We've got a machine builder who wants a ready-made drive for belt-driven axes on packaging lines: an AC servo motor with holding brake, position feedback, belt pulley and a mount for setting the belt. A stopped line costs them more than the motor does, so a fitter must be able to swap a whole unit with hand tools. It's 8,000 a year. They'll pay about 700 euros, so it should cost us about 400. We have turning, milling, presses, winding and a clean assembly room, and the usual suppliers for castings of all kinds, forgings, extrusions, sheet work, plastics, rubber, gears, springs, heat treatment, plating and circuit boards.

Ratings: 1.3 kW on a 400 V drive, 8.34 N m at 1,500 rpm, 23.3 N m peak, 3,000 rpm at most. Shaft load is 686 N radial at the belt and 343 N axial either way, for 30,000 hours at rated speed. The brake holds 12.7 N m when power goes and releases on 24 V, give or take 10%. The drive needs at least 100,000 steps a turn over 5 V RS-485, and the angle at switch-on. The lines get hosed down: IP67, 40 °C, no fan.

The belt is AT5, 32 mm wide, guided at its far end, and must move 135 mm per turn. Their wall has four M6 holes, 124 mm across by 149.5 along the belt's pull, and they want at least 7 mm of setting there. We'll sell the motor bare too, so keep the standard face: 130 mm flange, 110 h7 pilot, four 9 mm holes on a 145 circle, and a plain 22 h6 shaft end, 40 long, with its tip 58 out. Their cables carry MS3106 plugs, sizes 18-10, 10SL-3 and 20-29. Without plugs, stay inside 155 wide, 320 long and 225 high, belt setting included, and under 16 kg.

# The design

**What the belt asks of the motor**

135 mm per turn at 5 mm pitch means 27 teeth and a pitch diameter of 42.97 mm. Rated torque then pulls the belt with 8.34 / 0.0215 = 388 N. Peak torque pulls with 1,084 N, which is more than the 686 N shaft rating. I come back to that conflict at the end.

A motor of half the torque with a 2:1 reducer is the first alternative. It would have to reach 6,000 rpm, and the 40 mm of core that it saves goes back into the gear stage. It also adds backlash at every reversal and a second set of bearings to buy. I drive the belt directly.

The 130 mm flange leaves room for a core of about 122 mm. With a rotor 72 mm across and 80 mm long, rated torque needs a surface shear of 8.34 / (2π × 0.036² × 0.080) = 12.8 kPa, a sensible level for a closed motor without a fan. I choose twelve slots and eight poles, with one coil on each tooth. A distributed winding has end turns that cross over each other, and I want that length for the brake. Each coil has 42 turns of 1.06 mm wire. Four coils in series are 280 g of copper, or 35 m and 0.70 ohm a phase, so 5.4 A costs 3 × 5.4² × 0.70 = 61 W cold and about 85 W at 120 °C.

Both cores are interlocked stampings of 0.5 mm M400-50A. Sixteen magnets sit in two rows of eight, under a glass-fibre band, with a 1 mm air gap. Twelve slots and eight poles cog every 15 degrees, so the rows are offset by 7.5. The poles lie 3.75 degrees off the sheet's key tab. Two like packs set back to back give the whole offset from one die, which serves the cost aim.

**Housing and heat**

The frame is a 120 mm length of 6063 extrusion, bored from both ends. Its cooling grooves and screw ports come free with the section. In cast iron it would weigh 1.6 kg more, and iron brackets would use up the rest of the mass allowance. Front and rear brackets, bearing cover, encoder base, encoder cover and pedestal are A380 die castings. 8,000 a year pays for the dies, and machining is left to the seats. Four M5 tie screws hold the brackets to the frame.

The frame is shrunk over the stator with 0.2 mm of interference. Aluminium outgrows steel by 0.0014 mm per degree over 122 mm, so a nominal fit lasts to about 160 °C. With the stator's outside held to ±0.055 and the bore to JS6, the loosest fit is 0.13 mm, and that is gone at about 115 °C. A 4 mm spring pin in a notch sets the stator's angle and stops it turning if the grip goes.

**Shaft, pulley and mount**

The front bearing is the fixed one, so heat growth doesn't move the pulley. It has to pass over the 28 mm seal track at assembly, hence a 6206 with a 30 mm bore. A 6204 floats at the rear against a 90 N wave washer. The belt's middle is 52.5 mm ahead of the front bearing's centre and the bearings are 169 mm apart, so 686 N puts 686 × 221.5 / 169 = 899 N on the front bearing. With 343 + 90 N axial the equivalent load is about 1.3 kN. Against a rating of 19.5 kN that gives (19.5 / 1.3)³ = 3,375 million turns, or 37,500 hours at 1,500 rpm. Bending at the pulley's shoulder is 686 × 22.5 / 1,045 = 15 MPa; trebled for the hub's edge, it is still far under C45's 250 or so in rotating bending.

The shaft end is plain. A clamping bush would take a good part of the 8.8 mm of steel between bore and groove floor, and it is one more thing to buy. I shrink the pulley on, with its bore at 21.96 mm. At the loosest, 0.016 mm tight, it holds about 157 N m at a friction of 0.1. There is no key to cut and no play at reversal. The price is that the front seal sits behind the pulley, so changing it is a workshop job.

The customer's holes are 149.5 mm apart, and the flange is only 130, so the motor can't reach them. An idler would do the tensioning but adds bearings. A 140 × 167 mm steel plate reaches the holes and keeps the motor's face standard. It is laser cut and milled, 16 mm thick, which leaves 2 mm behind the pulley. Slots 14.5 mm long let M6 screws move 8.5 mm. Four M8 bolts enter the plate from the motor's side; three are 30 long and one is 25.

**Holding without power**

The brake sits ahead of the rear bearing. Behind that bearing its dust would reach the encoder. Six springs of 102 N press an armature onto a friction disc, and the disc onto a fixed plate. Two faces at 40 mm mean radius give 2 × 0.4 × 612 × 0.040 = 19.6 N m, and 12.7 N m needs a friction of only 0.26. The disc slides on a square hub keyed to the shaft.

Three turned spacers set the air gap: 11.2 − 6 − 5 = 0.2 mm. Face tolerances of 0.02 on spacers and disc and 0.01 on the armature stack up to 0.1 either way, so spacers of one length would give a new gap of 0.1 to 0.3 mm. I estimate that a hot coil at 21.6 V still lifts at about 0.34. A brake at the top of that band would have almost no wear allowance. So the spacers are turned to 11.16, 11.20 and 11.24 mm and sorted by measured length in steps of 0.02, which covers the 11.14 to 11.26 that discs and armatures ask for. Each brake gets three from the step nearest to its own disc and armature plus 0.2. Half a step in the choice and half a step within it make the new gap 0.18 to 0.22 mm, and leave at least 0.34 − 0.22 = 0.12 mm for wear; that costs a measurement at assembly and some sorting. So far only the 11.20 mm spacer is drawn.

**Angle, leads and water**

A reflective glass disc and a 17-bit absolute chip give 131,072 steps and the angle at rest. The encoder board is to answer over RS-485, through a transceiver and a controller that aren't drawn yet. Three bought receptacles match the customer's plugs. The power leads pass through a silicone grommet and loop inside the pedestal, so the receptacle lifts clear for soldering. The brake's leads meet in a keyed plug under the encoder cover, and the encoder's five leads plug into the board.

O-rings seal the frame joints, and 1 mm nitrile gaskets squeezed to 0.8 seal the encoder cover, the pedestal and the receptacles. The bearing cover is bedded in liquid gasket. A 28 × 45 × 7 lip seal closes the shaft; at 3,000 rpm its track runs at 4.4 m/s. The pedestal clamps metal on metal inside its gaskets. The encoder cover and the other two receptacles have no such stop, so their squeeze depends on screw torque.

**Putting it together**

The motor is built up on its shaft, so that no press force goes through a bearing's balls. The rotor stands in an anvil while the front end, circlip, seal and hot pulley go on. Then it is turned over, and the housed stator comes down over it. The rear end follows with 24 V on the brake, so the hub's taper can centre the free disc. Rear bearing, encoder and covers finish the motor, and the plate passes over the pulley last. On site a fitter undoes three plugs and four M6 screws and slips off the belt.

**Where it stands**

- Torque, speed and 40 °C without a fan: to be tested. There is no temperature sensor, so the drive must calculate overload, and the loosest stator fit sets a 115 °C limit. The frame's temperature must be worked out before release, with the brake coil's 13.5 W; above that limit the stator needs a tighter fit.
- Shaft load: met at rated torque, with about 150 N left for the slack strand. Missed at peak torque, where the belt alone pulls 1,084 N. Bending at the pulley's shoulder is still only 23 MPa, but the drive should stay near rated torque on this pulley until the next question is settled and peaks are tested. A question for the buyer before release: can these axes live with a torque limit in the drive, somewhere below 686 × 0.0215 = 14.7 N m? If not, the front bearing has to be worked out again first, for more than 1,084 N at the belt, and may grow. The model doesn't have this change yet: it still has the 6206.
- Bearing life: met at rated load by calculation, 37,500 hours. Grease and seal life are to be tested.
- Brake: 12.7 N m met down to a friction of 0.26. Release when hot and worn is to be tested.
- Steps: met, 131,072, with the angle at switch-on. The 5 V RS-485 link is open: the chip speaks SPI, and the board still lacks a transceiver and a controller for the drive's protocol.
- IP67: to be tested, the shaft lip and encoder cover first. MS3102A receptacles aren't a sealed class and must give way to one that is; the blackened plate and pulley need a coating against rust.
- Belt travel: met, 135 mm. The 32 mm belt has 45 mm of teeth.
- Belt setting: met, 8.5 mm. Only 1.5 mm of plate is left beyond each slot's outer end, so the screws must hold by clamping.
- Standard face and plugs: met, with a 130 mm flange, 110 h7 pilot, four 9 mm holes on 145, a 22 h6 end 40 long with its tip 58 out, and shells 18-10, 10SL-3 and 20-29.
- Swap with hand tools: met for the exchange. To pull the belt tight, with at least 388 N, the plate still needs a tensioning screw.
- Size: met, 140 wide, 286 long, and 192.5 high or 201 with the belt setting, inside 155 × 320 × 225.
- Mass: met by estimate, 13.8 kg; to be weighed.
- Cost: not costed; the 400 euros have to be checked against suppliers' quotes. The die castings, extruded frame, shared rotor sheet and keyless pulley serve it.

design.py (build123d, millimetres) builds the pieces and their assembly, and ends with product, the parts list, where each made piece names the folder of its shop programs. Its other words: bodies: what moves as one, the first standing still; joins: how the copies of a body hold; joints: a tree, each at 0 in the pose drawn; after: joints that move first; stops: copies that meet at the end of a range; springs: their two ends; cables: drawn only; order: each copy with the way it comes from, and how far; show: about six seconds of the product at work; stands: false if it is held, hung or bolted down; mounted: what a wall, door or bench holds; part_of: the larger machine; in_place: wound, tied or threaded where it sits; yearly: how many are made in a year; spec: the ratings, loads, sizes and flows of such a product; drives: what moves each axis; tools: tool points with their payload; tolerances: datums, sizes and fits that matter, by piece. Part 1 of 3:

FILE: design.py
"""AC servo motor, 1.3 kW, 400 V, with holding brake and encoder, on a tensioning plate with a timing pulley.

Round pieces have the shaft along their z axis, pointing to the rear, and y up.
A name that ends in _AT is a station: millimetres behind the motor's flange face.
"""

import functools
import math

from build123d import *


# Shop sizes
DRAFT = 1.5  # die castings, outside
CORE_DRAFT = 3  # short cores and pins
STOCK = 0.5  # on machined faces of castings
CAST_R = 0.8  # inside corners of castings
LEAD_IN = 0.5
SLIP, PILOT_SLIP, FRAME_SLIP = 0.04, 0.02, 0.1  # taken off a spigot
SHRINK, ALLOY_SHRINK = 0.04, 0.2  # interference of steel in steel, and of the stator in its frame, which grips it up to 160 C
STATOR_BAND, FACED_BAND, GROUND_BAND = 0.055, 0.02, 0.01  # plus or minus: on the stator's outside, and on each turned or ground face that sets the brake's gap
PITCH = {3: 0.5, 4: 0.7, 5: 0.8, 8: 1.25}
TAP_DRILL = {3: 2.5, 4: 3.3, 5: 4.2, 8: 6.8}
CLEAR = {3: 3.4, 4: 4.5, 5: 5.5, 8: 9}
GASKET_T, GASKET_GAP = 1, 0.8  # nitrile of 50 Shore, free and squeezed

# Tensioning plate
PLATE_W, PLATE_H, PLATE_T, PLATE_R, PLATE_EDGE = 140, 167, 16, 2, 0.4
SLOT_L, SLOT_W, SLOT_PITCH_X, SLOT_PITCH_Y = 14.5, 7.2, 124, 149.5  # for M6 screws
AXIS_HEIGHT = PLATE_H / 2
PLATE_BORE = 110.1  # 110 E8, for the motor's pilot

# Mounting face: 130 flange, pilot 110 h7, PCD 145
FLANGE, FLANGE_T, FLANGE_CORNERS, FLANGE_R = 130, 12, 165, 5
PILOT_D, PILOT_H, BOLT_PCD = 110, 6, 145
SWING = 2 * FLANGE  # beyond every corner
BOLT_ANGLES = (45, 135, 225, 315)
BOLT_L, SHORT_BOLT_L = 30, 25  # the lower right bolt ends 5 deep in the plate

# Pulley for an AT5 belt, ISO 17396: pitch diameter 42.97
PULLEY_D, PULLEY_L, PULLEY_TEETH, PULLEY_PHASE = 41.75, 45, 27, 93.5
GROOVE_DEPTH, GROOVE_FLOOR, GROOVE_FLANK, PULLEY_EDGE = 1.1, 2.7, 25, 0.5

# Bearing cover
COVER_D, COVER_T, COVER_SEAM = 102, 8, 0.3
POCKETS, POCKET_R_IN, POCKET_R_OUT, POCKET_CORNER, POCKET_DEPTH, POCKET_FLOOR_R, POCKET_DRAFT, RIB = 12, 26, 47, 3.5, 4, 2, 6, 3
COVER_PCD, COVER_ANGLES, COVER_BOSS_R, COVER_HEAD_D, COVER_HEAD_DEPTH = 88, (30, 150, 270), 9, 10, 6
LUG_PCD, LUG_R, LUG_CORNER = 52, 4.5, 2.7  # on the ribs opposite the screws
PAD_PCD, PAD_R = 68, 4.2  # on the ribs of the screws
SHIM_T = 1  # the shim is picked at assembly so that the outer ring is nipped
SEAL_OD, SEAL_W = 45, 7  # lip seal DIN 3760 A 28 x 45 x 7, its open side out
SEAL_SEAT, SEAL_STOP_D, SEAL_RAMP_D, SEAL_RAMP_L = 7.3, 42, 25.5, 3.5  # the ramp on the shaft opens the lip

# Bearings 6206 and 6204: bore, outside, width, inner ring's shoulder
FRONT_BORE, FRONT_OD, FRONT_W, FRONT_SHOULDER = 30, 62, 16, 40.5
REAR_BORE, REAR_OD, REAR_W, REAR_SHOULDER = 20, 47, 14, 28.6
FRONT_BEARING_AT, REAR_BEARING_AT, SEAT_K5 = 4, 174, 0.01
RETAINER_AT = FRONT_BEARING_AT + FRONT_W
RETAINER_D, RETAINER_BORE, RETAINER_T, RETAINER_LUG_R = 72, 54, 4.76, 7.5
PEG_D, PEG_H, PEG_PCD, PEG_PLAY = 5, 2, 72, 0.2  # half-sheared pegs that centre and clock the retainer
WAVE_OD, WAVE_ID, WAVE_T, WAVE_GAP = 46.6, 39.2, 0.6, 2.2
WAVE_HIGH = WAVE_GAP + 0.3

# Front bracket
RECESS_AT = COVER_T - PILOT_H
WEB_T, FRONT_HUB_D, FRONT_ROOM_D, FRONT_BOSS_D, FRONT_RIB, FRONT_RIB_ANGLES = 4, 70, 115, 11, 3, (70, 110, 200, 250, 290, 340)
SPIGOT_L, ORING_CORD, ORING_GROOVE_D, ORING_GROOVE_W, ORING_GROOVE_FROM = 5, 1.5, 119.7, 2, 1.2
CORED_DEEP, CORED_SHALLOW, CORED_WALL, CORED_FROM, CORED_DRAFT = 17, 8, 2.75, 13, 2
CORE_PIN_D, TIE_PIN_ANGLE, TIE_BOSS_D, BOLT_BOSS_D = 5, 8, 10, 15

# Frame
FRAME_AT, FRAME_L, FRAME_BORE, FRAME_RAW_BORE, REGISTER_L = 22, 120, 122, 119, 18
NOTCH_R, RAIL_W, RAIL_TOP, RAIL_SEAT_L = 8, 42, 67, 50  # the seat of pedestal and earth tag is milled and stays bare
RAIL_RAW_TOP = RAIL_TOP + STOCK
FIN_PITCH, FIN_GAP, FIN_WALL, FIN_DEPTH = 6.5, 3, 3.5, 8
TIE_X, TIE_Y, TIE_L, TIE_THREAD = 36, 58, 140, 14
WINDOW_W, WINDOW_L, WINDOW_R, WINDOW_AT, GROMMET_WALL, GROMMET_H = 19, 10, 4, 124, 1, 5.8
PIN_D, PIN_L, PIN_X, PIN_AT, PIN_SUNK, NOTCH_PLAY = 4, 10, 14.5, 42.5, 0.1, 0.4  # under the rating plate
EARTH_AT, EARTH_X = 101, 0
LABEL_W, LABEL_L, LABEL_T, LABEL_AT = 36, 56, 0.46, 58

# Stator: 12 slots
STACK_AT, SHEET, SHEETS = 40, 0.5, 160
STACK_L = SHEET * SHEETS
STACK_END = STACK_AT + STACK_L
STACK_MIDDLE = STACK_AT + STACK_L / 2
LOCK_D, LOCK_H, LOCK_GRIP, STATOR_LOCK_PCD = 2, 0.25, 0.02, 100  # interlocks, pressed home in the die
SLOTS, STATOR_BORE, TOOTH_W, SHOE_Y, YOKE_Y, SLOT_OPENING = 12, 74, 10, 38.8, 53.5, 3
HALF_SLOT = 180 / SLOTS
SLOT_COS = math.cos(math.radians(HALF_SLOT))
TOOTH_ANGLES = [HALF_SLOT + k * 360 / SLOTS for k in range(SLOTS)]  # from the top
LINER_T, LINER_PROUD, SEPARATOR_T, SEPARATOR_PROUD, PAPER_PLAY = 0.25, 3, 0.38, 8, 0.02  # the proud liner gives 3 mm of creepage to the core
SADDLE_T, SADDLE_R, INSULATOR_WALL, INSULATOR_PLAY, INSULATOR_D, INSULATOR_RING_T = 4, 1, 1.5, 0.1, 115, 2.5
CHEEK_H, INNER_CHEEK_W, OUTER_CHEEK_W = 11.5, 16.5, 25
COIL_FROM, COIL_TO, COIL_WINDOW, NEEDLE_LANE = SHOE_Y + 0.7, YOKE_Y - 0.3, TOOTH_W + 0.6, 2.8  # 78 mm2 a side, 48% of it copper
END_TURN, WIRE_D, TAIL_X, TAIL_Y, TAIL_PROUD = 6, 1.06, 3.5, 46, 1.2
BOARD_T, RING_BOARD_D, RING_BOARD_BORE, BOARD_NOTCH_PLAY = 1.6, 117, 70, 1
RING_BOARD_AT = STACK_END + CHEEK_H
LEAD_PAD_R, LEAD_PAD_ANGLES, TAIL_HOLE, LEAD_HOLE = 56.5, {"U": 97, "V": 90, "W": 83}, 1.3, 1.5

# Rotor: 8 poles in two rows
POLES, SKEW, ROTOR_D, BAND_T, MAGNET_T, MAGNET_W, MAGNET_EDGE, MAGNET_CROWN = 8, 7.5, 72, 0.5, 7, 22, 2.8, 13
MAGNET_SEAT = ROTOR_D / 2 - BAND_T - MAGNET_T
GLUE_LINE, CORE_D, CORE_HOLE_D, CORE_HOLE_PCD = 0.05, 63, 4, 48
CORE_KEY_W, CORE_KEY_DEPTH, CORE_TAB_W, CORE_TAB_H, CORE_TAB_R = 4, 1.8, 3.9, 1.5, 0.3
BALANCE_D, BALANCE_T, PUTTY_D, PUTTY_H, PUTTY_R = 69, 3.04, 9, 1.5, 27

# Shaft: end 22 h6 x 40
SHAFT_D, SHAFT_TIP_AT, SHAFT_END_L, NECK_D = 22, -58, 40, 28
CENTRE_D, CENTRE_PILOT, CENTRE_DEPTH = 6.3, 3, 7  # 60 degree centre hole
DISH_D, DISH_DEPTH = 14, 0.5  # the recess that guards it
PULLEY_SEAT_AT = SHAFT_TIP_AT + SHAFT_END_L
JOURNAL_AT, COLLAR_D, CORE_SEAT_D, CORE_SEAT_END, STEP_D = 0.5, 39, 36, 124, 32  # the core's seat is knurled
HUB_AT, HUB_BORE, STUB_AT, STUB_D, SHAFT_REAR_AT, STUB_THREAD = 129, 25, 191, 10, 200, 10
KEY_W, KEY_H, KEY_L, KEY_SEAT, KEY_HUB_DEPTH = 8, 7, 20, 4, 3.3  # DIN 6885 A
CIRCLIPS = {30: (28.6, 1.5, 5, 3.5), 25: (23.9, 1.2, 4.4, 3), 20: (19, 1.2, 4, 2.6)}  # DIN 471: groove, thickness, lug, back
CIRCLIP_PLAY = 0.1

# Brake: 12.7 N m, 24 V, 13.5 W
BRAKE_SEAT_AT, BRAKE_D, BRAKE_L, BRAKE_BORE, BRAKE_PCD = 173, 106, 21, 38, 95
BRAKE_PILOT_D, BRAKE_STEP_L, MOUNT_PCD = 102, 2.5, 93
COIL_ID, COIL_OD, COIL_DEPTH = 60, 84, 16
BRAKE_LEAD_HOLE, BRAKE_LEAD_ANGLE, BRAKE_WAY_D = 6, 130, 9  # the coil's plug passes the way in the rear bracket
LEAD_SLEEVE_BORE, LEAD_SLEEVE_L, GLUE_PLAY = 5, 12, 0.1
BRAKE_PLUG_L, BRAKE_PLUG_W, BRAKE_PLUG_H, BRAKE_PLUG_Y, BRAKE_PLUG_PITCH = 20, 8, 6, 41, 2
AIR_GAP, ARMATURE_T, ARMATURE_BORE, DISC_T, BRAKE_PLATE_T, BRAKE_PLATE_BORE = 0.2, 6, 44, 5, 3.2, 56
DISC_D, LINING_ID, DISC_WEB_T, DISC_PLAY = 86.5, 73.5, 4, 0.2  # the disc runs clear of the spacers; off its hub, they keep it within reach of the hub's taper
LINING_STOCK = 0.3  # faced off after moulding, since the disc's thickness sets the air gap
HUB_L, HUB_FLATS, HUB_D, HUB_LEAD, HUB_LEAD_ANGLE = 22, 34, 42, 1.5, 30
SPACER_D, SPACER_BORE, SPACER_PLAY, SPACER_ANGLES, MOUNT_ANGLES = 7, 4.3, 0.4, (30, 150, 270), (45, 165, 285)
SPRINGS, SPRING_D, SPRING_WIRE, SPRING_COILS, SPRING_FREE, SPRING_POCKET_D, SPRING_POCKET = 6, 8, 1.4, 6, 20.7, 8.5, 16
SPACER_THREAD, MOUNT_THREAD, SUNK_HEAD_D = 9, 11.5, 9.2
BRAKE_AT = BRAKE_SEAT_AT - BRAKE_L
ARMATURE_AT = BRAKE_AT - AIR_GAP - ARMATURE_T
DISC_AT = ARMATURE_AT - DISC_T
BRAKE_PLATE_AT = DISC_AT - BRAKE_PLATE_T
SPACER_L = BRAKE_AT - DISC_AT
SPRING_L = SPRING_POCKET + AIR_GAP
SPRING_ANGLES = [k * 360 / SPRINGS for k in range(SPRINGS)]
KEY_AT = HUB_AT + HUB_L / 2

# Rear bracket
REAR_AT = FRAME_AT + FRAME_L
REAR_FLANGE_T, CUP_D, CUP_ROOM_D, BRAKE_PILOT_L = 7, 118, 111, 1.5
RIM_AT, PLATEAU_AT, REAR_HUB_END, REAR_HUB_D = 176.2, 179, 192, 56
BOX_W, BOX_TOP, BOX_R, BOX_WALL, BOX_ROOF, BOX_HOLLOW = 44, 70, 4, 3.5, 6, 7.6
EAR_PCD, EAR_D, EAR_THREAD = 118, 10, 10
BASE_PCD, BASE_ANGLES, BASE_BOSS_D, BASE_THREAD = 60, (30, 150, 270), 8, 8

# Encoder and its cover
BODY_L, CAP_D, CAP_WALL, CAP_FLANGE_T, CAP_EDGE_R = 223, 108, 3, 4, 2.5
CAP_AT = RIM_AT + GASKET_GAP
CAP_L = BODY_L - CAP_AT
CAP_TOP, CAP_ROOF, CAP_SEAT_FROM = 65.7, 5, 5  # the encoder receptacle ends 88 above the axis
BASE_D, BASE_FLOOR, BASE_WALL, BASE_H, BASE_BORE, BASE_SPIGOT_BORE, POST_D, POST_ANGLES = 72, 3, 2.5, 14, 22, 38, 7.5, (90, 210, 330)
SPOT_FACE_D, SPOT_FACE_DEPTH = 6.5, 0.3  # flat seats for the base's screws, at the foot of its wall
BASE_SEAT = BASE_FLOOR - SPOT_FACE_DEPTH
BASE_SPIGOT_L = REAR_HUB_END - REAR_BEARING_AT - REAR_W - WAVE_GAP
DOWEL_D, DOWEL_L, DOWEL_SUNK, DOWEL_DRILL, DOWEL_DRILL_DEPTH, DOWEL_HOLE, DOWEL_ANGLES = 2, 6, 4, 1.8, 5, 2.05, (0, 180)  # ISO 2338 m6
CODE_D, CODE_BORE, CODE_T, TRACK_R = 48, 14, 1, 20
CODE_PLAY = 0.1  # room to centre the disc's tracks optically, to 0.005, before its glue is cured
SLEEVE_D, SLEEVE_L, SLEEVE_END_T, CODE_SEAT_D, CODE_SEAT_T = 16, 7, 2, 26, 2
CODE_AT = SHAFT_REAR_AT + SLEEVE_END_T
ENCODER_BOARD_AT, ENCODER_BOARD_BORE, BOARD_SCREW_HOLE = REAR_HUB_END + BASE_H, 10, 3.2
RECEIVER, RECEIVER_T = 5, 1.2  # it reads the disc across 1.8 of air
HEADER_W, HEADER_DEPTH, HEADER_H, MATED_H, HEADER_Y, HEADER_PITCH = 14, 5, 6.6, 8.6, 14, 2  # JST B5B-PH-SM4-TB with PHR-5

# Pedestal and MS3102A receptacles
PEDESTAL_W, PEDESTAL_TOP, PEDESTAL_R, PEDESTAL_WALL, PEDESTAL_BOSS_D, PEDESTAL_DRAFT, PEDESTAL_EDGE_R = 39, 86.7, 3.5, 3.5, 8, 1.5, 0.8
PEDESTAL_LIP_W = 34.4  # stands bare on the frame inside the gasket: its stop, and the pedestal's earth
PEDESTAL_RING_D = 29.4  # the same under the receptacle, so that the screws clamp metal on metal
PEDESTAL_FOOT = RAIL_TOP + GASKET_GAP
PEDESTAL_H = PEDESTAL_TOP - PEDESTAL_FOOT
POWER_AT = 112
BRAKE_SOCKET_AT, ENCODER_SOCKET_AT = 161, 202
# MIL-C-5015 shell 18, 10SL, 20: flange, screw square, thread, its pitch, barrel's length, rear diameter
POWER_SHELL = (35, 27, 28.6, 1.41, 18.5, 25.4)
BRAKE_SHELL = (25.4, 18.3, 15.9, 1.06, 14.3, 15.9)
ENCODER_SHELL = (38, 29.4, 31.8, 1.41, 18.5, 28.6)
SHELL_FLANGE_T, SHELL_REAR_L, SHELL_CUP_L, SHELL_PLAY = 3, 5, 4, 1.1
POWER_PINS = {"U": (-5.6, 0), "V": (0, -5.6), "W": (5.6, 0), "earth": (0, 5.6)}  # A, B, C, D
BRAKE_PINS = {"plus": (-1.6, 1), "minus": (1.6, 1), "spare": (0, -1.8)}
ENCODER_PINS = [(r * math.cos(2 * math.pi * k / n), r * math.sin(2 * math.pi * k / n)) for r, n in ((10, 11), (4.8, 5), (0, 1)) for k in range(n)]

LOW = (Align.CENTER, Align.CENTER, Align.MIN)
HIGH = (Align.CENTER, Align.CENTER, Align.MAX)


def polar(radius, angle):
    return radius * math.cos(math.radians(angle)), radius * math.sin(math.radians(angle))


def ring_of(pcd, angles):
    return [polar(pcd / 2, a) for a in angles]


def square_of(side):
    return [(x * side / 2, y * side / 2) for x, y in ((1, 1), (-1, 1), (-1, -1), (1, -1))]


def slope(angle):
    return math.tan(math.radians(angle))


BOLTS = ring_of(BOLT_PCD, BOLT_ANGLES)
TIES = [(TIE_X, TIE_Y), (-TIE_Y, TIE_X), (-TIE_X, -TIE_Y), (TIE_Y, -TIE_X)]
COVER_SCREWS = ring_of(COVER_PCD, COVER_ANGLES)
PEGS = ring_of(PEG_PCD, COVER_ANGLES)
EARS = ring_of(EAR_PCD, BOLT_ANGLES)
SPACERS = ring_of(BRAKE_PCD, SPACER_ANGLES)
MOUNTS = ring_of(MOUNT_PCD, MOUNT_ANGLES)
BRAKE_LEADS = polar((COIL_ID + COIL_OD) / 4, BRAKE_LEAD_ANGLE)
SPRING_SEATS = ring_of(BRAKE_PCD, SPRING_ANGLES)
BASE_SCREWS = ring_of(BASE_PCD, BASE_ANGLES)
POSTS = ring_of(BASE_PCD, POST_ANGLES)
DOWELS = ring_of(BASE_PCD, DOWEL_ANGLES)
PLATE_SLOTS = [(x * SLOT_PITCH_X, y * SLOT_PITCH_Y) for x, y in square_of(1)]


# ---------------------------------------------------------------- features that many pieces share


def half_section(corners):
    """The sketch to revolve about z, from (diameter, z) corners."""
    with BuildSketch(Plane.XZ) as section:
        Polygon(*[(d / 2, z) for d, z in corners], align=None)
    return section.sketch


def disc(diameter, places=((0, 0),)):
    with BuildSketch() as outline:
        with Locations(*places):
            Circle(diameter / 2)
    return outline.sketch


def drafted(outline, start, end, angle=DRAFT, edge=0, foot=0):
    """Each face of the outline at z = start, narrowing by the draft toward z = end. edge rounds its far end, foot blends it into the face that it stands on."""
    blocks = []
    for face in outline.faces():
        with BuildPart() as block:
            extrude(face, amount=abs(end - start), dir=(0, 0, 1))
            draft(block.faces() - block.faces().filter_by(Plane.XY), Plane.XY, angle)
            if edge:
                fillet(block.edges().group_by(Axis.Z)[-1], edge)
            if foot:
                Box(SWING, SWING, 1, align=HIGH)
                fillet(block.faces().filter_by(Plane.XY).sort_by(Axis.Z)[1].inner_wires()[0].edges(), foot)
                split(bisect_by=Plane.XY)
            if end < start:
                mirror(about=Plane.XY, mode=Mode.REPLACE)
        blocks.append(block.part.moved(Location((0, 0, start))))
    return blocks


def drill_depth(size, thread):
    return thread + 3 * PITCH[size]


def tapped_hole(size, thread):
    """A blind tapped hole that runs from z = 0 toward -z."""
    drill, depth = TAP_DRILL[size], drill_depth(size, thread)
    with BuildPart() as hole:
        revolve(half_section([(0, 0), (size, 0), (size, -thread), (drill, -thread), (drill, -depth), (0, -depth - drill / 2 * slope(20))]), Axis.Z)
    return hole.part


def on_face(places, z):
    return Locations(*[(x, y, z) for x, y in places])


def on_top(places, height, z):
    """Places on a face that looks up, about the point z along the shaft; their own z points up."""
    return Locations(*[Location((x, height, z + along), (-90, 0, 0)) for x, along in places])


def housing_outline(rail=True):
    """The body's square, with a channel at each corner for the mounting bolts."""
    with BuildSketch() as outline:
        Rectangle(FLANGE, FLANGE)
        with PolarLocations(0, 4), Locations((BOLTS[0][0] - NOTCH_R,) * 2):
            RectangleRounded(4 * NOTCH_R, 4 * NOTCH_R, NOTCH_R, align=Align.MIN, mode=Mode.SUBTRACT)
        fillet([v for v in outline.vertices() if max(abs(v.X), abs(v.Y)) > FLANGE / 2 - 1], 2)
        if rail:
            RectangleRounded(RAIL_W, 2 * RAIL_RAW_TOP, 1, align=Align.CENTER)
            with Locations((0, -FLANGE / 2)):
                Rectangle(FLANGE, FLANGE, align=(Align.CENTER, Align.MAX), mode=Mode.SUBTRACT)
    return outline.sketch


def spigot_corners(face, way):
    """A frame spigot with its O-ring groove, from its shoulder at z = face outward."""
    d, start = FRAME_BORE - FRAME_SLIP, ORING_GROOVE_FROM
    steps = [(d, 0), (d, start), (ORING_GROOVE_D, start), (ORING_GROOVE_D, start + ORING_GROOVE_W), (d, start + ORING_GROOVE_W), (d, SPIGOT_L - LEAD_IN), (d - 2 * LEAD_IN, SPIGOT_L)]
    return [(diameter, face + way * z) for diameter, z in steps]


# ---------------------------------------------------------------- plate, pulley and shaft


def make_tensioning_plate():
    with BuildPart() as plate:
        with BuildSketch():
            RectangleRounded(PLATE_W, PLATE_H, PLATE_R)
            Circle(PLATE_BORE / 2, mode=Mode.SUBTRACT)
        extrude(amount=PLATE_T)
        with BuildSketch():
            with Locations(*PLATE_SLOTS):
                SlotOverall(SLOT_L, SLOT_W, rotation=90)
            with Locations(*BOLTS):
                Circle(8 / 2)  # M8
        extrude(amount=PLATE_T, mode=Mode.SUBTRACT)
        chamfer(plate.edges().group_by(Axis.Z)[0] + plate.edges().group_by(Axis.Z)[-1], PLATE_EDGE)
    return plate.part


PULLEY_BORE = SHAFT_D - SHRINK


def make_pulley():
    bore, edge = PULLEY_BORE, PULLEY_EDGE
    root, mouth = PULLEY_D / 2 - GROOVE_DEPTH, GROOVE_FLOOR + 2 * GROOVE_DEPTH * slope(GROOVE_FLANK)
    with BuildPart() as pulley:
        revolve(half_section([(bore + 2 * edge, 0), (PULLEY_D - 2 * edge, 0), (PULLEY_D, edge), (PULLEY_D, PULLEY_L - edge), (PULLEY_D - 2 * edge, PULLEY_L),
                              (bore + 2 * edge, PULLEY_L), (bore, PULLEY_L - edge), (bore, edge)]), Axis.Z)
        with BuildSketch():
            with PolarLocations(0, PULLEY_TEETH):
                Polygon((root, -GROOVE_FLOOR / 2), (PULLEY_D / 2, -mouth / 2), (PULLEY_D / 2, mouth / 2), (root, GROOVE_FLOOR / 2), align=None)
        extrude(amount=PULLEY_L, mode=Mode.SUBTRACT)
    return pulley.part


# diameter and the station where it ends, from the tip to the rear
SHAFT_STEPS = [(SHAFT_D, PULLEY_SEAT_AT), (NECK_D, JOURNAL_AT), (FRONT_BORE + SEAT_K5, RETAINER_AT), (COLLAR_D, STACK_AT - BALANCE_T), (CORE_SEAT_D, CORE_SEAT_END),
               (STEP_D, HUB_AT), (HUB_BORE - 0.02, REAR_BEARING_AT), (REAR_BORE + SEAT_K5, STUB_AT), (STUB_D + SEAT_K5, SHAFT_REAR_AT)]
# circlip's size, the station of the face that it holds, and the way from there
SHAFT_GROOVES = [(FRONT_BORE, FRONT_BEARING_AT, -1), (HUB_BORE, HUB_AT + HUB_L, 1), (REAR_BORE, REAR_BEARING_AT + REAR_W, 1)]


def shaft_outline(steps=SHAFT_STEPS):
    """Corners from tip to rear, with a lead-in at every step."""
    corners, start, before = [], SHAFT_TIP_AT, 0
    for (d, end), after in zip(steps, [s[0] for s in steps[1:]] + [0]):
        rise, run = (NECK_D - SEAL_RAMP_D, SEAL_RAMP_L) if start == PULLEY_SEAT_AT else (2 * LEAD_IN, LEAD_IN)
        corners += [(d - rise, start), (d, start + run)] if d > before else [(d, start)]
        corners += [(d, end - LEAD_IN), (d - 2 * LEAD_IN, end)] if d > after else [(d, end)]
        start, before = end, d
    return corners


CORE_KEY_FROM = STACK_AT - SHEET  # the middle of the keyway's round end


def make_shaft():
    cone = (CENTRE_D - CENTRE_PILOT) / 2 / slope(30)
    centre = [(0, CENTRE_DEPTH + CENTRE_PILOT / 2 * slope(20)), (CENTRE_PILOT, CENTRE_DEPTH), (CENTRE_PILOT, DISH_DEPTH + cone), (CENTRE_D, DISH_DEPTH), (DISH_D, DISH_DEPTH), (DISH_D, 0)]
    with BuildPart() as shaft:
        revolve(half_section([(d, SHAFT_TIP_AT + z) for d, z in centre] + shaft_outline() + [(0, SHAFT_REAR_AT)]), Axis.Z)
        for size, face, way in SHAFT_GROOVES:
            floor, far = CIRCLIPS[size][0], face + way * (CIRCLIPS[size][1] + CIRCLIP_PLAY)
            revolve(half_section([(floor, face), (size + 1, face), (size + 1, far), (floor, far)]), Axis.Z, mode=Mode.SUBTRACT)
        with BuildSketch(Plane((0, HUB_BORE / 2 - KEY_SEAT, KEY_AT), x_dir=(0, 0, 1), z_dir=(0, 1, 0))):
            SlotOverall(KEY_L, KEY_W)
        extrude(amount=KEY_H, mode=Mode.SUBTRACT)
        with BuildSketch(Plane((0, CORE_SEAT_D / 2 - CORE_KEY_DEPTH, (CORE_KEY_FROM + CORE_SEAT_END) / 2), x_dir=(0, 0, 1), z_dir=(0, 1, 0))):
            SlotCenterToCenter(CORE_SEAT_END - CORE_KEY_FROM, CORE_KEY_W)
        extrude(amount=CORE_KEY_DEPTH, mode=Mode.SUBTRACT)
        with Locations((0, 0, SHAFT_REAR_AT)):
            add(tapped_hole(4, STUB_THREAD), mode=Mode.SUBTRACT)
            Cone(0, CENTRE_D / 2, CENTRE_D / 2 / slope(30), align=HIGH, mode=Mode.SUBTRACT)
    return shaft.part


# ---------------------------------------------------------------- front end


def cover_pockets():
    lugs, pads = ring_of(LUG_PCD, [a + 180 for a in COVER_ANGLES]), ring_of(PAD_PCD, COVER_ANGLES)
    with BuildSketch() as pockets:
        Circle(POCKET_R_OUT)
        Circle(POCKET_R_IN, mode=Mode.SUBTRACT)
        with PolarLocations(POCKET_R_OUT, POCKETS):
            Rectangle(POCKET_R_OUT, RIB, mode=Mode.SUBTRACT)
        for pcd, radius, start in ((COVER_PCD, COVER_BOSS_R, 0), (LUG_PCD, LUG_R, 180), (PAD_PCD, PAD_R, 0)):
            with PolarLocations(pcd / 2, 3, start_angle=COVER_ANGLES[0] + start):
                Circle(radius, mode=Mode.SUBTRACT)
        corners = [(v.X, v.Y) for v in pockets.vertices()]
        by_lug = [c for c in corners if min(math.dist(c, lug) for lug in lugs + pads) < LUG_R + 0.01]
        by_pad = [c for c in corners if c not in by_lug and min(math.dist(c, pad) for pad in pads) < 2 * PAD_R + 1]
        for chosen, radius in ((by_lug, LUG_CORNER), (by_pad, LUG_CORNER), ([c for c in corners if c not in by_lug + by_pad], POCKET_CORNER)):
            fillet([v for v in pockets.vertices() if min(math.dist((v.X, v.Y), c) for c in chosen) < 0.01], radius)
    return pockets.sketch


@functools.cache
def cast_bearing_cover():
    back = COVER_T + STOCK
    with BuildPart() as casting:
        add(drafted(disc(COVER_D + 2 * STOCK), back, -STOCK))
        add(drafted(disc(FRONT_OD + 2 * STOCK), back, CUP_END + STOCK, CORE_DRAFT, foot=CAST_R))
        add(drafted(disc(SEAL_OD - 2 * STOCK), -STOCK, SEAL_SEAT - STOCK, CORE_DRAFT, 0.3), mode=Mode.SUBTRACT)
        add(drafted(disc(SEAL_STOP_D), SEAL_SEAT - STOCK, CUP_END + STOCK, CORE_DRAFT), mode=Mode.SUBTRACT)
        add(drafted(cover_pockets(), -STOCK, POCKET_DEPTH, POCKET_DRAFT, POCKET_FLOOR_R), mode=Mode.SUBTRACT)
        add(drafted(disc(COVER_HEAD_D - 2 * STOCK, COVER_SCREWS), -STOCK, COVER_HEAD_DEPTH - STOCK, CORE_DRAFT, CAST_R), mode=Mode.SUBTRACT)
    return casting.part


CUP_END = PILOT_H + FRONT_BEARING_AT - SHIM_T
COVER_FRONT = [(COVER_D - COVER_SEAM - 0.6, 0), (COVER_D - COVER_SEAM, 0.3)]
COVER_BACK = [(COVER_D - COVER_SEAM, COVER_T - LEAD_IN), (COVER_D - COVER_SEAM - 2 * LEAD_IN, COVER_T), (FRONT_OD - 0.1, COVER_T), (FRONT_OD - 0.1, CUP_END - 0.3), (FRONT_OD - 0.7, CUP_END)]
COVER_BORE = [(SEAL_OD + 2 * LEAD_IN, 0), (SEAL_OD, 2 * LEAD_IN), (SEAL_OD, SEAL_SEAT)]


def make_bearing_cover():
    with BuildPart() as cover:
        add(cast_bearing_cover())
        revolve(half_section(COVER_FRONT + COVER_BACK + [(0, CUP_END), (0, SEAL_SEAT)] + COVER_BORE[::-1]), Axis.Z, mode=Mode.INTERSECT)
        with Locations(*COVER_SCREWS):
            Cylinder(COVER_HEAD_D / 2, COVER_HEAD_DEPTH, align=LOW, mode=Mode.SUBTRACT)
            Cylinder(CLEAR[5] / 2, COVER_T, align=LOW, mode=Mode.SUBTRACT)
    return cover.part


def flange_pockets(start, end):
    """Cored from the mounting face, between the round wall and one side of the square, from x = start to end"""
    with BuildSketch() as one:
        with Locations(((start + end) / 2, 0)):
            Rectangle(abs(end - start), FLANGE / 2 - CORED_WALL, align=(Align.CENTER, Align.MIN))
        Circle(FRONT_ROOM_D / 2 + CORED_WALL - STOCK, mode=Mode.SUBTRACT)
        fillet(one.vertices(), 1.8)
    with BuildSketch() as pockets:
        with PolarLocations(0, 4):
            add(one.sketch)
    return pockets.sketch


def front_room():
    """The six bays between hub, ribs and wall"""
    with BuildSketch() as bays:
        Circle((FRONT_ROOM_D - STOCK) / 2)
        Circle(FRONT_HUB_D / 2, mode=Mode.SUBTRACT)
        with Locations(*[Rotation(0, 0, a) for a in FRONT_RIB_ANGLES]):
            Rectangle(FRONT_ROOM_D, FRONT_RIB, align=(Align.MIN, Align.CENTER), mode=Mode.SUBTRACT)
        with PolarLocations(COVER_PCD / 4, 3, start_angle=COVER_ANGLES[0]):
            SlotCenterToCenter(COVER_PCD / 2, FRONT_BOSS_D, mode=Mode.SUBTRACT)
        fillet([v for v in bays.vertices() if min(abs(2 * math.hypot(v.X, v.Y) - d) for d in (FRONT_ROOM_D - STOCK, FRONT_HUB_D)) < 0.01 and abs(v.Y) > 0.01], 2)
    return bays.sketch


@functools.cache
def cast_front_bracket():
    neck_end, spigot_end, hub_end, notch = FRAME_AT + STOCK, FRAME_AT + SPIGOT_L + STOCK, RETAINER_AT + STOCK, BOLTS[0][0] - NOTCH_R
    with BuildSketch() as flange:
        Rectangle(FLANGE, FLANGE)
        Circle(FLANGE_CORNERS / 2, mode=Mode.INTERSECT)
        fillet(flange.vertices(), FLANGE_R)
    with BuildSketch() as ears:  # pins that core the corners round each bolt
        with PolarLocations(BOLT_PCD / 2, 4, start_angle=BOLT_ANGLES[0]), Locations(*ring_of(BOLT_BOSS_D + CORE_PIN_D, (-80, 80, 180))):
            Circle(CORE_PIN_D / 2)
    with BuildPart() as casting:
        add(drafted(flange.sketch, FLANGE_T, -STOCK))
        add(drafted(disc(PILOT_D + 3 * STOCK), -STOCK, -PILOT_H - STOCK, foot=CAST_R))
        add(drafted(housing_outline(rail=False), FLANGE_T, neck_end))
        add(drafted(disc(FRAME_BORE + 3 * STOCK), neck_end, spigot_end, foot=CAST_R))
        add(drafted(disc(COVER_D - 2 * STOCK), -PILOT_H - STOCK, RECESS_AT - STOCK, CORE_DRAFT, 1), mode=Mode.SUBTRACT)
        add(drafted(disc(FRONT_ROOM_D), spigot_end, hub_end, edge=CAST_R), mode=Mode.SUBTRACT)
        add(drafted(front_room(), hub_end + CAST_R, RECESS_AT + WEB_T, CORED_DRAFT, 1), mode=Mode.SUBTRACT)
        add(drafted(disc(FRONT_OD - 2 * STOCK), RECESS_AT - STOCK, FLANGE_T), mode=Mode.SUBTRACT)
        add(drafted(disc(FRONT_OD - 2 * STOCK), hub_end, FLANGE_T, CORED_DRAFT), mode=Mode.SUBTRACT)
        for start, end in ((CORED_FROM, TIE_X - TIE_BOSS_D / 2), (-CORED_FROM, CORED_WALL - notch)):
            add(drafted(flange_pockets(start, end), -STOCK, CORED_DEEP, CORED_DRAFT, 0.8), mode=Mode.SUBTRACT)
        add(drafted(disc(CORE_PIN_D, ring_of(BOLT_PCD - BOLT_BOSS_D - CORE_PIN_D, [a + TIE_PIN_ANGLE for a in BOLT_ANGLES])), -STOCK, CORED_DEEP, CORED_DRAFT, 1), mode=Mode.SUBTRACT)
        add(drafted(ears.sketch, -STOCK, CORED_SHALLOW, CORE_DRAFT, 1), mode=Mode.SUBTRACT)
        add(drafted(disc(CORE_PIN_D + 2.5, TIES), -STOCK, FRAME_AT - TIE_THREAD, CORE_DRAFT, CAST_R), mode=Mode.SUBTRACT)
        add(drafted(disc(CORE_PIN_D - 0.5, ring_of(FRONT_HUB_D + 2, COVER_ANGLES)), RECESS_AT - STOCK, CORED_DEEP - 2, CORED_DRAFT, 1), mode=Mode.SUBTRACT)
        add(drafted(disc(CLEAR[8] - STOCK, BOLTS), -STOCK, FLANGE_T, CORE_DRAFT), mode=Mode.SUBTRACT)
        add(drafted(disc(CLEAR[5] - STOCK, COVER_SCREWS), hub_end, RECESS_AT + WEB_T, CORE_DRAFT, CAST_R), mode=Mode.SUBTRACT)
        add(drafted(disc(TAP_DRILL[5] - STOCK, TIES), neck_end, FLANGE_T, CORE_DRAFT), mode=Mode.SUBTRACT)
    return casting.part


PILOT = [(SWING, 0), (PILOT_D - PILOT_SLIP, 0), (PILOT_D - PILOT_SLIP, LEAD_IN - PILOT_H), (PILOT_D - PILOT_SLIP - 2 * LEAD_IN, -PILOT_H)]
FRONT_SEAT = [(COVER_D + 2 * LEAD_IN, -PILOT_H), (COVER_D, LEAD_IN - PILOT_H), (COVER_D, RECESS_AT), (FRONT_OD, RECESS_AT), (FRONT_OD, RETAINER_AT - LEAD_IN), (FRONT_OD + 2 * LEAD_IN, RETAINER_AT)]
FRONT_INSIDE = [(FRONT_ROOM_D + STOCK, RETAINER_AT), (FRONT_ROOM_D + STOCK, FRAME_AT + SPIGOT_L)]


def make_front_bracket():
    with BuildPart() as bracket:
        add(cast_front_bracket())
        revolve(half_section(PILOT + FRONT_SEAT + FRONT_INSIDE + spigot_corners(FRAME_AT, 1)[::-1] + [(SWING, FRAME_AT)]), Axis.Z, mode=Mode.INTERSECT)
        with Locations(*BOLTS):
            Cylinder(CLEAR[8] / 2, FLANGE_T, align=LOW, mode=Mode.SUBTRACT)
        with Locations(*COVER_SCREWS):
            Cylinder(CLEAR[5] / 2, FRAME_AT, align=LOW, mode=Mode.SUBTRACT)
        with on_face(TIES, FRAME_AT):
            Cylinder(5 / 2, TIE_THREAD + 1, align=HIGH, mode=Mode.SUBTRACT)  # M5
        with on_face(PEGS, RETAINER_AT):
            Cylinder((PEG_D + PEG_PLAY) / 2, PEG_H + LEAD_IN, align=HIGH, mode=Mode.SUBTRACT)
    return bracket.part


def retainer_outline():
    with BuildSketch() as outline:
        Circle(RETAINER_D / 2)
        with PolarLocations(COVER_PCD / 4, 3, start_angle=COVER_ANGLES[0]):
            SlotCenterToCenter(COVER_PCD / 2, 2 * RETAINER_LUG_R)
        fillet([v for v in outline.vertices() if abs(math.hypot(v.X, v.Y) - RETAINER_D / 2) < 0.01 and abs(v.Y) > 0.01], 5)
    return outline.sketch


def make_retainer():
    with BuildPart() as retainer:
        extrude(retainer_outline(), amount=RETAINER_T)
        Hole(RETAINER_BORE / 2)
        with Locations(*COVER_SCREWS):
            Hole(5 / 2)  # M5
        with Locations(*PEGS):
            Cylinder(PEG_D / 2, PEG_H, align=HIGH)
        with on_face(PEGS, RETAINER_T):
            Cylinder(PEG_D / 2, PEG_H, align=HIGH, mode=Mode.SUBTRACT)
    return retainer.part


# ---------------------------------------------------------------- frame, stator and rotor


def frame_section():
    """The extrusion: cooling grooves that deepen toward the corners, and a port for each tie screw."""
    with BuildSketch() as section:
        add(housing_outline())
        for side in range(4):
            for k in range(-6, 6):
                x = (k + 0.5) * FIN_PITCH
                floor = max(math.sqrt((FRAME_BORE / 2 + FIN_WALL) ** 2 - (abs(x) - FIN_GAP / 2) ** 2), FLANGE / 2 - FIN_DEPTH)
                under_rail = side == 0 and abs(x) < RAIL_W / 2 + FIN_GAP
                if floor < FLANGE / 2 - FIN_GAP / 2 and abs(x - TIE_X) > FIN_PITCH and not under_rail:
                    with Locations(Rotation(0, 0, 90 * side)), Locations((x, floor + FIN_DEPTH)):
                        SlotOverall(2 * FIN_DEPTH, FIN_GAP, rotation=90, mode=Mode.SUBTRACT)
        Circle(FRAME_RAW_BORE / 2, mode=Mode.SUBTRACT)
        with Locations(*TIES):
            Circle(CLEAR[5] / 2 + 0.15, mode=Mode.SUBTRACT)
    return section.sketch


def frame_bore(depth):
    """A bore from one end face, with a flat lead-in for the O-ring."""
    return [(FRAME_BORE + 0.8, 0), (FRAME_BORE, 1), (FRAME_BORE, depth), (FRAME_RAW_BORE - 1, depth)]


def make_frame():
    with BuildPart() as frame:
        extrude(frame_section(), amount=FRAME_L)
        revolve(half_section(frame_bore(STACK_END - FRAME_AT) + [(FRAME_RAW_BORE - 1, 0)]), Axis.Z, mode=Mode.SUBTRACT)
        revolve(half_section([(d, FRAME_L - z) for d, z in frame_bore(REGISTER_L)] + [(FRAME_RAW_BORE - 1, FRAME_L)]), Axis.Z, mode=Mode.SUBTRACT)
        with Locations((0, RAIL_TOP, POWER_AT - FRAME_AT)):
            Box(FLANGE, STOCK, RAIL_SEAT_L, align=(Align.CENTER, Align.MIN, Align.CENTER), mode=Mode.SUBTRACT)
        with BuildSketch(Plane((0, RAIL_TOP, WINDOW_AT - FRAME_AT), x_dir=(1, 0, 0), z_dir=(0, -1, 0))):
            RectangleRounded(WINDOW_W, WINDOW_L, WINDOW_R)
        extrude(amount=RAIL_TOP, mode=Mode.SUBTRACT)
        with on_top(square_of(POWER_SHELL[1]), RAIL_TOP, POWER_AT - FRAME_AT):
            Cylinder(3 / 2, RAIL_TOP, align=HIGH, mode=Mode.SUBTRACT)  # M3
        with on_top([(EARTH_X, 0)], RAIL_TOP, EARTH_AT - FRAME_AT):
            Cylinder(4 / 2, RAIL_TOP, align=HIGH, mode=Mode.SUBTRACT)  # M4
        with on_top([(PIN_X, 0)], RAIL_RAW_TOP, PIN_AT - FRAME_AT):
            Cylinder(PIN_D / 2, RAIL_TOP, align=HIGH, mode=Mode.SUBTRACT)
    return frame.part


def make_lead_grommet():
    """Lines the frame's window, shut in between stator and pedestal."""
    width, length, radius = WINDOW_W - GLUE_PLAY, WINDOW_L - GLUE_PLAY, WINDOW_R - GLUE_PLAY / 2
    with BuildPart() as grommet:
        with BuildSketch():
            RectangleRounded(width, length, radius)
            RectangleRounded(width - 2 * GROMMET_WALL, length - 2 * GROMMET_WALL, radius - GROMMET_WALL, mode=Mode.SUBTRACT)
        extrude(amount=GROMMET_H)
    return grommet.part


def beside_slot(x, y):
    """A point of the tooth on the right of the slot that lies about the y axis, as that slot sees it."""
    return tuple(Vector(x, y).rotate(Axis.Z, -HALF_SLOT))[:2]


def slot_corners(inset=0.0):
    """One side of that slot, from its opening round to the middle of its floor."""
    shoe, yoke, flank = SHOE_Y + inset, YOKE_Y - inset, TOOTH_W / 2 + inset
    lip = shoe * slope(HALF_SLOT) - SLOT_OPENING / 2 / SLOT_COS
    return [beside_slot(-lip, shoe), beside_slot(-flank, shoe), beside_slot(-flank, yoke), (0, yoke / SLOT_COS)]


def mirrored(side):
    return side + [(-x, y) for x, y in side[-2::-1]]


def stator_slot():
    return mirrored([(SLOT_OPENING / 2, STATOR_BORE / 2 - 1.5)] + slot_corners())


def pin_notch(play=NOTCH_PLAY):
    """From above a tooth out through the rim. It runs along the frame's pin, which clocks the leads to their window."""
    floor, half = RAIL_TOP - PIN_SUNK - PIN_L - LEAD_IN, (PIN_D + play) / 2
    return [(PIN_X - half, floor), (PIN_X + half, floor), (PIN_X + half, FRAME_BORE / 2), (PIN_X - half, FRAME_BORE / 2)]


def stator_outline():
    with BuildSketch() as outline:
        Circle((FRAME_BORE + ALLOY_SHRINK) / 2)
        Circle(STATOR_BORE / 2, mode=Mode.SUBTRACT)
        with PolarLocations(0, SLOTS):
            Polygon(*stator_slot(), align=None, mode=Mode.SUBTRACT)
        Polygon(*pin_notch(), align=None, mode=Mode.SUBTRACT)
    return outline.sketch


def lamination(outline, locks, end=False):
    """Half-sheared pegs lock each sheet into the next; a pack's end sheet takes the last pegs in holes."""
    with BuildPart() as sheet:
        extrude(outline, amount=SHEET)
        with Locations(*locks):
            Cylinder(LOCK_D / 2, SHEET if end else LOCK_H, align=LOW, mode=Mode.SUBTRACT)
        if not end:
            with on_face(locks, SHEET):
                Cylinder((LOCK_D + LOCK_GRIP) / 2, LOCK_H, align=LOW)
    return sheet.part


STATOR_LOCKS = ring_of(STATOR_LOCK_PCD, [90 + a for a in TOOTH_ANGLES[::2]])


def make_stator_lamination():
    return lamination(stator_outline(), STATOR_LOCKS)


def make_stator_end_lamination():
    return lamination(stator_outline(), STATOR_LOCKS, end=True)


def make_slot_liner():
    with BuildPart() as liner:
        with BuildSketch():
            Polygon(*mirrored(slot_corners(PAPER_PLAY)), *mirrored(slot_corners(PAPER_PLAY + LINER_T))[::-1], align=None)
        extrude(amount=STACK_L + 2 * LINER_PROUD)
    return liner.part


def make_phase_separator():
    """Paper folded to a T: its doubled web parts two coils, and its feet close the slot behind the liner's lips."""
    under, toe = SHOE_Y + LINER_T + 2 * PAPER_PLAY, -COIL_WINDOW / 2 - LINER_T
    over = under + SEPARATOR_T
    side = [beside_slot(toe, under), beside_slot(toe, over), (SEPARATOR_T, over / SLOT_COS - SEPARATOR_T * slope(HALF_SLOT)), (SEPARATOR_T, COIL_TO / SLOT_COS - LINER_T)]
    with BuildPart() as separator:
        with BuildSketch():
            Polygon((0, under / SLOT_COS), *side, *[(-x, y) for x, y in side[::-1]], align=None)
        extrude(amount=STACK_L + 2 * SEPARATOR_PROUD)
    return separator.part


def make_tooth_insulator():
    """A ring on each end of the core. For every tooth it has a hollow saddle, which stands between the liners' ends, and two cheeks."""
    inner, outer, width, wall = SHOE_Y - INSULATOR_PLAY, YOKE_Y + INSULATOR_PLAY, TOOTH_W - 2 * INSULATOR_PLAY, INSULATOR_WALL
    with BuildPart() as tooth:
        with BuildSketch(Plane.XZ.offset(-outer - wall / 2)) as saddle:
            Rectangle(width, SADDLE_T, align=(Align.CENTER, Align.MIN))
            fillet(saddle.vertices().group_by(Axis.Y)[-1], SADDLE_R)
        extrude(amount=outer - inner + wall)
        with BuildSketch(), Locations((0, (inner + outer) / 2)):
            RectangleRounded(width - 2 * wall, outer - inner, SADDLE_R)
        extrude(amount=SADDLE_T - wall, taper=CORE_DRAFT, mode=Mode.SUBTRACT)
        with BuildSketch():
            with Locations((0, inner - wall / 2)):
                Rectangle(INNER_CHEEK_W, wall)
            with Locations((0, outer + wall / 2)):
                Rectangle(OUTER_CHEEK_W, wall)
        extrude(amount=CHEEK_H, taper=1)
    with BuildPart() as insulator:
        with BuildSketch():
            Circle(INSULATOR_D / 2)
            RegularPolygon(outer, SLOTS, major_radius=False, mode=Mode.SUBTRACT)
        extrude(amount=INSULATOR_RING_T)
        with PolarLocations(0, SLOTS, start_angle=HALF_SLOT):
            add(tooth.part)
    return insulator.part

def make_coil():
    """42 turns round a tooth that lies along y, with both tails; z = 0 is the middle of the stack. The winding needle's lane stays free."""
    window = STACK_L + 2 * SADDLE_T
    with BuildPart() as coil:
        for y in (COIL_FROM, COIL_TO):
            width = 2 * y * slope(HALF_SLOT) - NEEDLE_LANE / SLOT_COS
            with BuildSketch(Plane.XZ.offset(-y)):
                RectangleRounded(width, window + 2 * END_TURN, (width - COIL_WINDOW) / 2 + SADDLE_R)
        loft(ruled=True)
        with BuildSketch(Plane.XZ):
            RectangleRounded(COIL_WINDOW, window, SADDLE_R)
        extrude(amount=-YOKE_Y, mode=Mode.SUBTRACT)
        with on_face([(-TAIL_X, TAIL_Y), (TAIL_X, TAIL_Y)], STACK_L / 2 + CHEEK_H + BOARD_T + TAIL_PROUD):
            Cylinder(WIRE_D / 2, END_TURN, align=HIGH)
    return coil.part


# start and finish of each coil, and the three phase leads
TAILS = [[tuple(Vector(x, TAIL_Y).rotate(Axis.Z, a))[:2] for x in (TAIL_X, -TAIL_X)] for a in TOOTH_ANGLES]
LEAD_PADS = {phase: polar(LEAD_PAD_R, a) for phase, a in LEAD_PAD_ANGLES.items()}


def make_connection_board():
    with BuildPart() as board:
        with BuildSketch():
            Circle(RING_BOARD_D / 2)
            Circle(RING_BOARD_BORE / 2, mode=Mode.SUBTRACT)
            Polygon(*pin_notch(BOARD_NOTCH_PLAY), align=None, mode=Mode.SUBTRACT)
            with Locations(*[tail for pair in TAILS for tail in pair]):
                Circle(TAIL_HOLE / 2, mode=Mode.SUBTRACT)
            with Locations(*LEAD_PADS.values()):
                Circle(LEAD_HOLE / 2, mode=Mode.SUBTRACT)
        extrude(amount=BOARD_T)
    return board.part


# The poles lie half the skew off the key, so two like packs, back to back, give the whole skew.
POLE_ANGLES = [SKEW / 2 + k * 360 / POLES for k in range(POLES)]
CORE_HOLES = ring_of(CORE_HOLE_PCD, [a + 180 / POLES for a in POLE_ANGLES])
ROTOR_LOCKS = ring_of(CORE_HOLE_PCD, POLE_ANGLES[1::2])


def rotor_bore():
    """With the tab that runs in the shaft's keyway."""
    with BuildSketch() as bore:
        Circle((CORE_SEAT_D - SHRINK) / 2)
        with Locations((0, CORE_SEAT_D / 2)):
            RectangleRounded(CORE_TAB_W, 2 * CORE_TAB_H, CORE_TAB_R, mode=Mode.SUBTRACT)
    return bore.sketch


def rotor_outline():
    """A flat for each magnet, with a locating rib between two."""
    with BuildSketch() as outline:
        Circle(CORE_D / 2)
        with PolarLocations(MAGNET_SEAT - GLUE_LINE + MAGNET_T / 2, POLES, start_angle=POLE_ANGLES[0]):
            Rectangle(MAGNET_T, MAGNET_W + 2 * GLUE_LINE, mode=Mode.SUBTRACT)
        add(rotor_bore(), mode=Mode.SUBTRACT)
        with Locations(*CORE_HOLES):
            Circle(CORE_HOLE_D / 2, mode=Mode.SUBTRACT)
    return outline.sketch


def make_rotor_lamination():
    return lamination(rotor_outline(), ROTOR_LOCKS)


def make_rotor_end_lamination():
    return lamination(rotor_outline(), ROTOR_LOCKS, end=True)


def make_magnet():
    crown = MAGNET_SEAT + MAGNET_T
    shoulder = math.sqrt(crown**2 - (MAGNET_CROWN / 2) ** 2)
    side = [(shoulder, MAGNET_CROWN / 2), (MAGNET_SEAT + MAGNET_EDGE, MAGNET_W / 2), (MAGNET_SEAT, MAGNET_W / 2)]
    with BuildPart() as magnet:
        with BuildSketch():
            with BuildLine():
                Polyline(*side, *[(x, -y) for x, y in side[::-1]])
                ThreePointArc((shoulder, -MAGNET_CROWN / 2), (crown, 0), side[0])
            make_face()
        extrude(amount=STACK_L / 2 - 2 * GLUE_LINE)
    return magnet.part


def make_ring(outside, inside, length):
    with BuildPart() as ring:
        Cylinder(outside / 2, length, align=LOW)
        Hole(inside / 2)
    return ring.part


BALANCE_BORE = [(CORE_SEAT_D - SHRINK + 0.6, 0), (CORE_SEAT_D - SHRINK, 0.3), (CORE_SEAT_D - SHRINK, BALANCE_T)]


def make_balancing_disc():
    with BuildPart() as balance:
        revolve(half_section(BALANCE_BORE + [(BALANCE_D, BALANCE_T), (BALANCE_D, 0)]), Axis.Z)
    return balance.part


def make_balancing_putty():
    with BuildPart() as putty:
        Cylinder(PUTTY_D / 2, PUTTY_H, align=LOW)
        fillet(putty.edges().sort_by(Axis.Z)[-1], PUTTY_H - 0.3)
    return putty.part


# ---------------------------------------------------------------- brake

BRAKE_STEP = BRAKE_L - BRAKE_STEP_L
BRAKE_RIM = [(BRAKE_D - 2 * LEAD_IN, 0), (BRAKE_D, LEAD_IN)]
BRAKE_PILOT = [(BRAKE_D, BRAKE_STEP - LEAD_IN), (BRAKE_D - 2 * LEAD_IN, BRAKE_STEP), (BRAKE_PILOT_D - SLIP, BRAKE_STEP), (BRAKE_PILOT_D - SLIP, BRAKE_L - LEAD_IN),
               (BRAKE_PILOT_D - SLIP - 2 * LEAD_IN, BRAKE_L)]


def make_brake_body():
    with BuildPart() as body:
        revolve(half_section(BRAKE_RIM + BRAKE_PILOT + [(BRAKE_BORE, BRAKE_L), (BRAKE_BORE, 0), (COIL_ID, 0), (COIL_ID, COIL_DEPTH), (COIL_OD, COIL_DEPTH), (COIL_OD, 0)]), Axis.Z)
        with Locations(*SPRING_SEATS):
            Cylinder(SPRING_POCKET_D / 2, SPRING_POCKET, align=LOW, mode=Mode.SUBTRACT)
        with Locations(*SPACERS):
            add(tapped_hole(4, SPACER_THREAD), rotation=(180, 0, 0), mode=Mode.SUBTRACT)
        with on_face(MOUNTS, BRAKE_L):
            add(tapped_hole(4, MOUNT_THREAD), mode=Mode.SUBTRACT)
        with on_face([BRAKE_LEADS], BRAKE_L):
            Cylinder(BRAKE_LEAD_HOLE / 2, BRAKE_L - COIL_DEPTH, align=HIGH, mode=Mode.SUBTRACT)
    return body.part


def armature_outline():
    with BuildSketch() as outline:
        Circle(BRAKE_D / 2)
        with PolarLocations(BRAKE_PCD / 2 + SPACER_D / 2, 3, start_angle=SPACER_ANGLES[0]):
            SlotCenterToCenter(SPACER_D, SPACER_D + SPACER_PLAY, mode=Mode.SUBTRACT)
        fillet([v for v in outline.vertices() if math.hypot(v.X, v.Y) > BRAKE_D / 2 - 0.01 and abs(v.Y) > 0.01], 2.5)
    return outline.sketch


def make_armature():
    with BuildPart() as armature:
        extrude(armature_outline(), amount=ARMATURE_T)
        Hole(ARMATURE_BORE / 2)
    return armature.part


BRAKE_PLATE_D = BRAKE_D + 2


def make_brake_plate():
    with BuildPart() as plate:
        Cylinder(BRAKE_PLATE_D / 2, BRAKE_PLATE_T, align=LOW)
        Hole(BRAKE_PLATE_BORE / 2)
        with on_face(SPACERS, BRAKE_PLATE_T):
            CounterSinkHole(CLEAR[4] / 2, SUNK_HEAD_D / 2, counter_sink_angle=90)
    return plate.part


def hub_outline(play=0.0):
    with BuildSketch() as outline:
        Rectangle(HUB_FLATS + play, HUB_FLATS + play, rotation=45)
        Circle((HUB_D + 3 * play) / 2, mode=Mode.INTERSECT)
    return outline.sketch


def mould_friction_disc():
    """z = 0 is its middle plane."""
    rim, web = DISC_T / 2 + LINING_STOCK, DISC_WEB_T / 2
    half = [(0, web), (LINING_ID - 2, web), (LINING_ID + 1, rim), (DISC_D - 0.4, rim)]
    with BuildPart() as moulding:
        revolve(half_section(half + [(DISC_D, 0)] + [(d, -z) for d, z in half[::-1]]), Axis.Z)
        extrude(hub_outline(DISC_PLAY), amount=DISC_T, both=True, mode=Mode.SUBTRACT)
        chamfer(moulding.edges(Select.LAST).filter_by(Axis.Z, reverse=True), LEAD_IN)
    return moulding.part


def make_friction_disc():
    with BuildPart() as friction:
        add(mould_friction_disc())
        Box(SWING, SWING, DISC_T, mode=Mode.INTERSECT)
    return friction.part


HUB_LEAD_L = HUB_LEAD / slope(HUB_LEAD_ANGLE)  # flats and corners taper at the end that finds the disc
HUB_OUTSIDE = [(HUB_D - 2, 0), (HUB_D, 1), (HUB_D, HUB_L - HUB_LEAD_L), (HUB_D - 2 * HUB_LEAD, HUB_L)]
HUB_INSIDE = [(HUB_BORE + 2 * LEAD_IN, 0), (HUB_BORE, LEAD_IN), (HUB_BORE, HUB_L)]


def make_brake_hub():
    with BuildPart() as hub:
        with BuildSketch():
            Rectangle(HUB_FLATS, HUB_FLATS, rotation=45)
        extrude(amount=HUB_L - HUB_LEAD_L)
        extrude(hub.faces().sort_by(Axis.Z)[-1], amount=HUB_LEAD_L, taper=HUB_LEAD_ANGLE)
        revolve(half_section(HUB_OUTSIDE + HUB_INSIDE[::-1]), Axis.Z, mode=Mode.INTERSECT)
        Box(HUB_BORE / 2 + KEY_HUB_DEPTH, KEY_W, HUB_L, align=(Align.MIN, Align.CENTER, Align.MIN), mode=Mode.SUBTRACT)
    return hub.part


SPACER_OUTSIDE = [(SPACER_D - 0.6, 0), (SPACER_D, 0.3), (SPACER_D, SPACER_L - 0.3), (SPACER_D - 0.6, SPACER_L)]


def make_brake_spacer():
    with BuildPart() as spacer:
        revolve(half_section(SPACER_OUTSIDE + [(SPACER_BORE, SPACER_L), (SPACER_BORE, 0)]), Axis.Z)
    return spacer.part


def make_brake_spring():
    return make_ring(SPRING_D, SPRING_D - 2 * SPRING_WIRE, SPRING_L)


def make_brake_plug():
    """The coil's keyed plug, latched in the socket on the receptacle's leads."""
    with BuildPart() as plug:
        Box(BRAKE_PLUG_L, BRAKE_PLUG_W - 2, BRAKE_PLUG_H - 1, align=LOW)
        with Locations((BRAKE_PLUG_L / 2, 0)):
            Box(0.8 * BRAKE_PLUG_L, BRAKE_PLUG_W, BRAKE_PLUG_H, align=(Align.MAX, Align.CENTER, Align.MIN))
    return plug.part


# ---------------------------------------------------------------- rear end


def keyhole(diameter, width, top, ears=0.0):
    """A circle with a box on top for a receptacle, and four ears of that diameter."""
    with BuildSketch() as outline:
        Circle(diameter / 2)
        RectangleRounded(width, top, BOX_R, align=(Align.CENTER, Align.MIN))
        if ears:
            with PolarLocations(EAR_PCD / 2, 4, start_angle=BOLT_ANGLES[0]):
                Circle(ears / 2)
        fillet([v for v in outline.vertices() if abs(math.hypot(v.X, v.Y) - diameter / 2) < 0.01 and abs(v.Y) > 0.01], 2)
    return outline.sketch


RIM_Z, PLATEAU_Z, BRAKE_SEAT_Z, REAR_HUB_Z = (s - REAR_AT for s in (RIM_AT, PLATEAU_AT, BRAKE_SEAT_AT, REAR_HUB_END))
BOX_RAW_TOP, CAP_RAW_TOP = BOX_TOP + 1.5, CAP_TOP + 1.5  # as cast, at the wide end
CAP_BORE = CAP_D - 2 * CAP_WALL
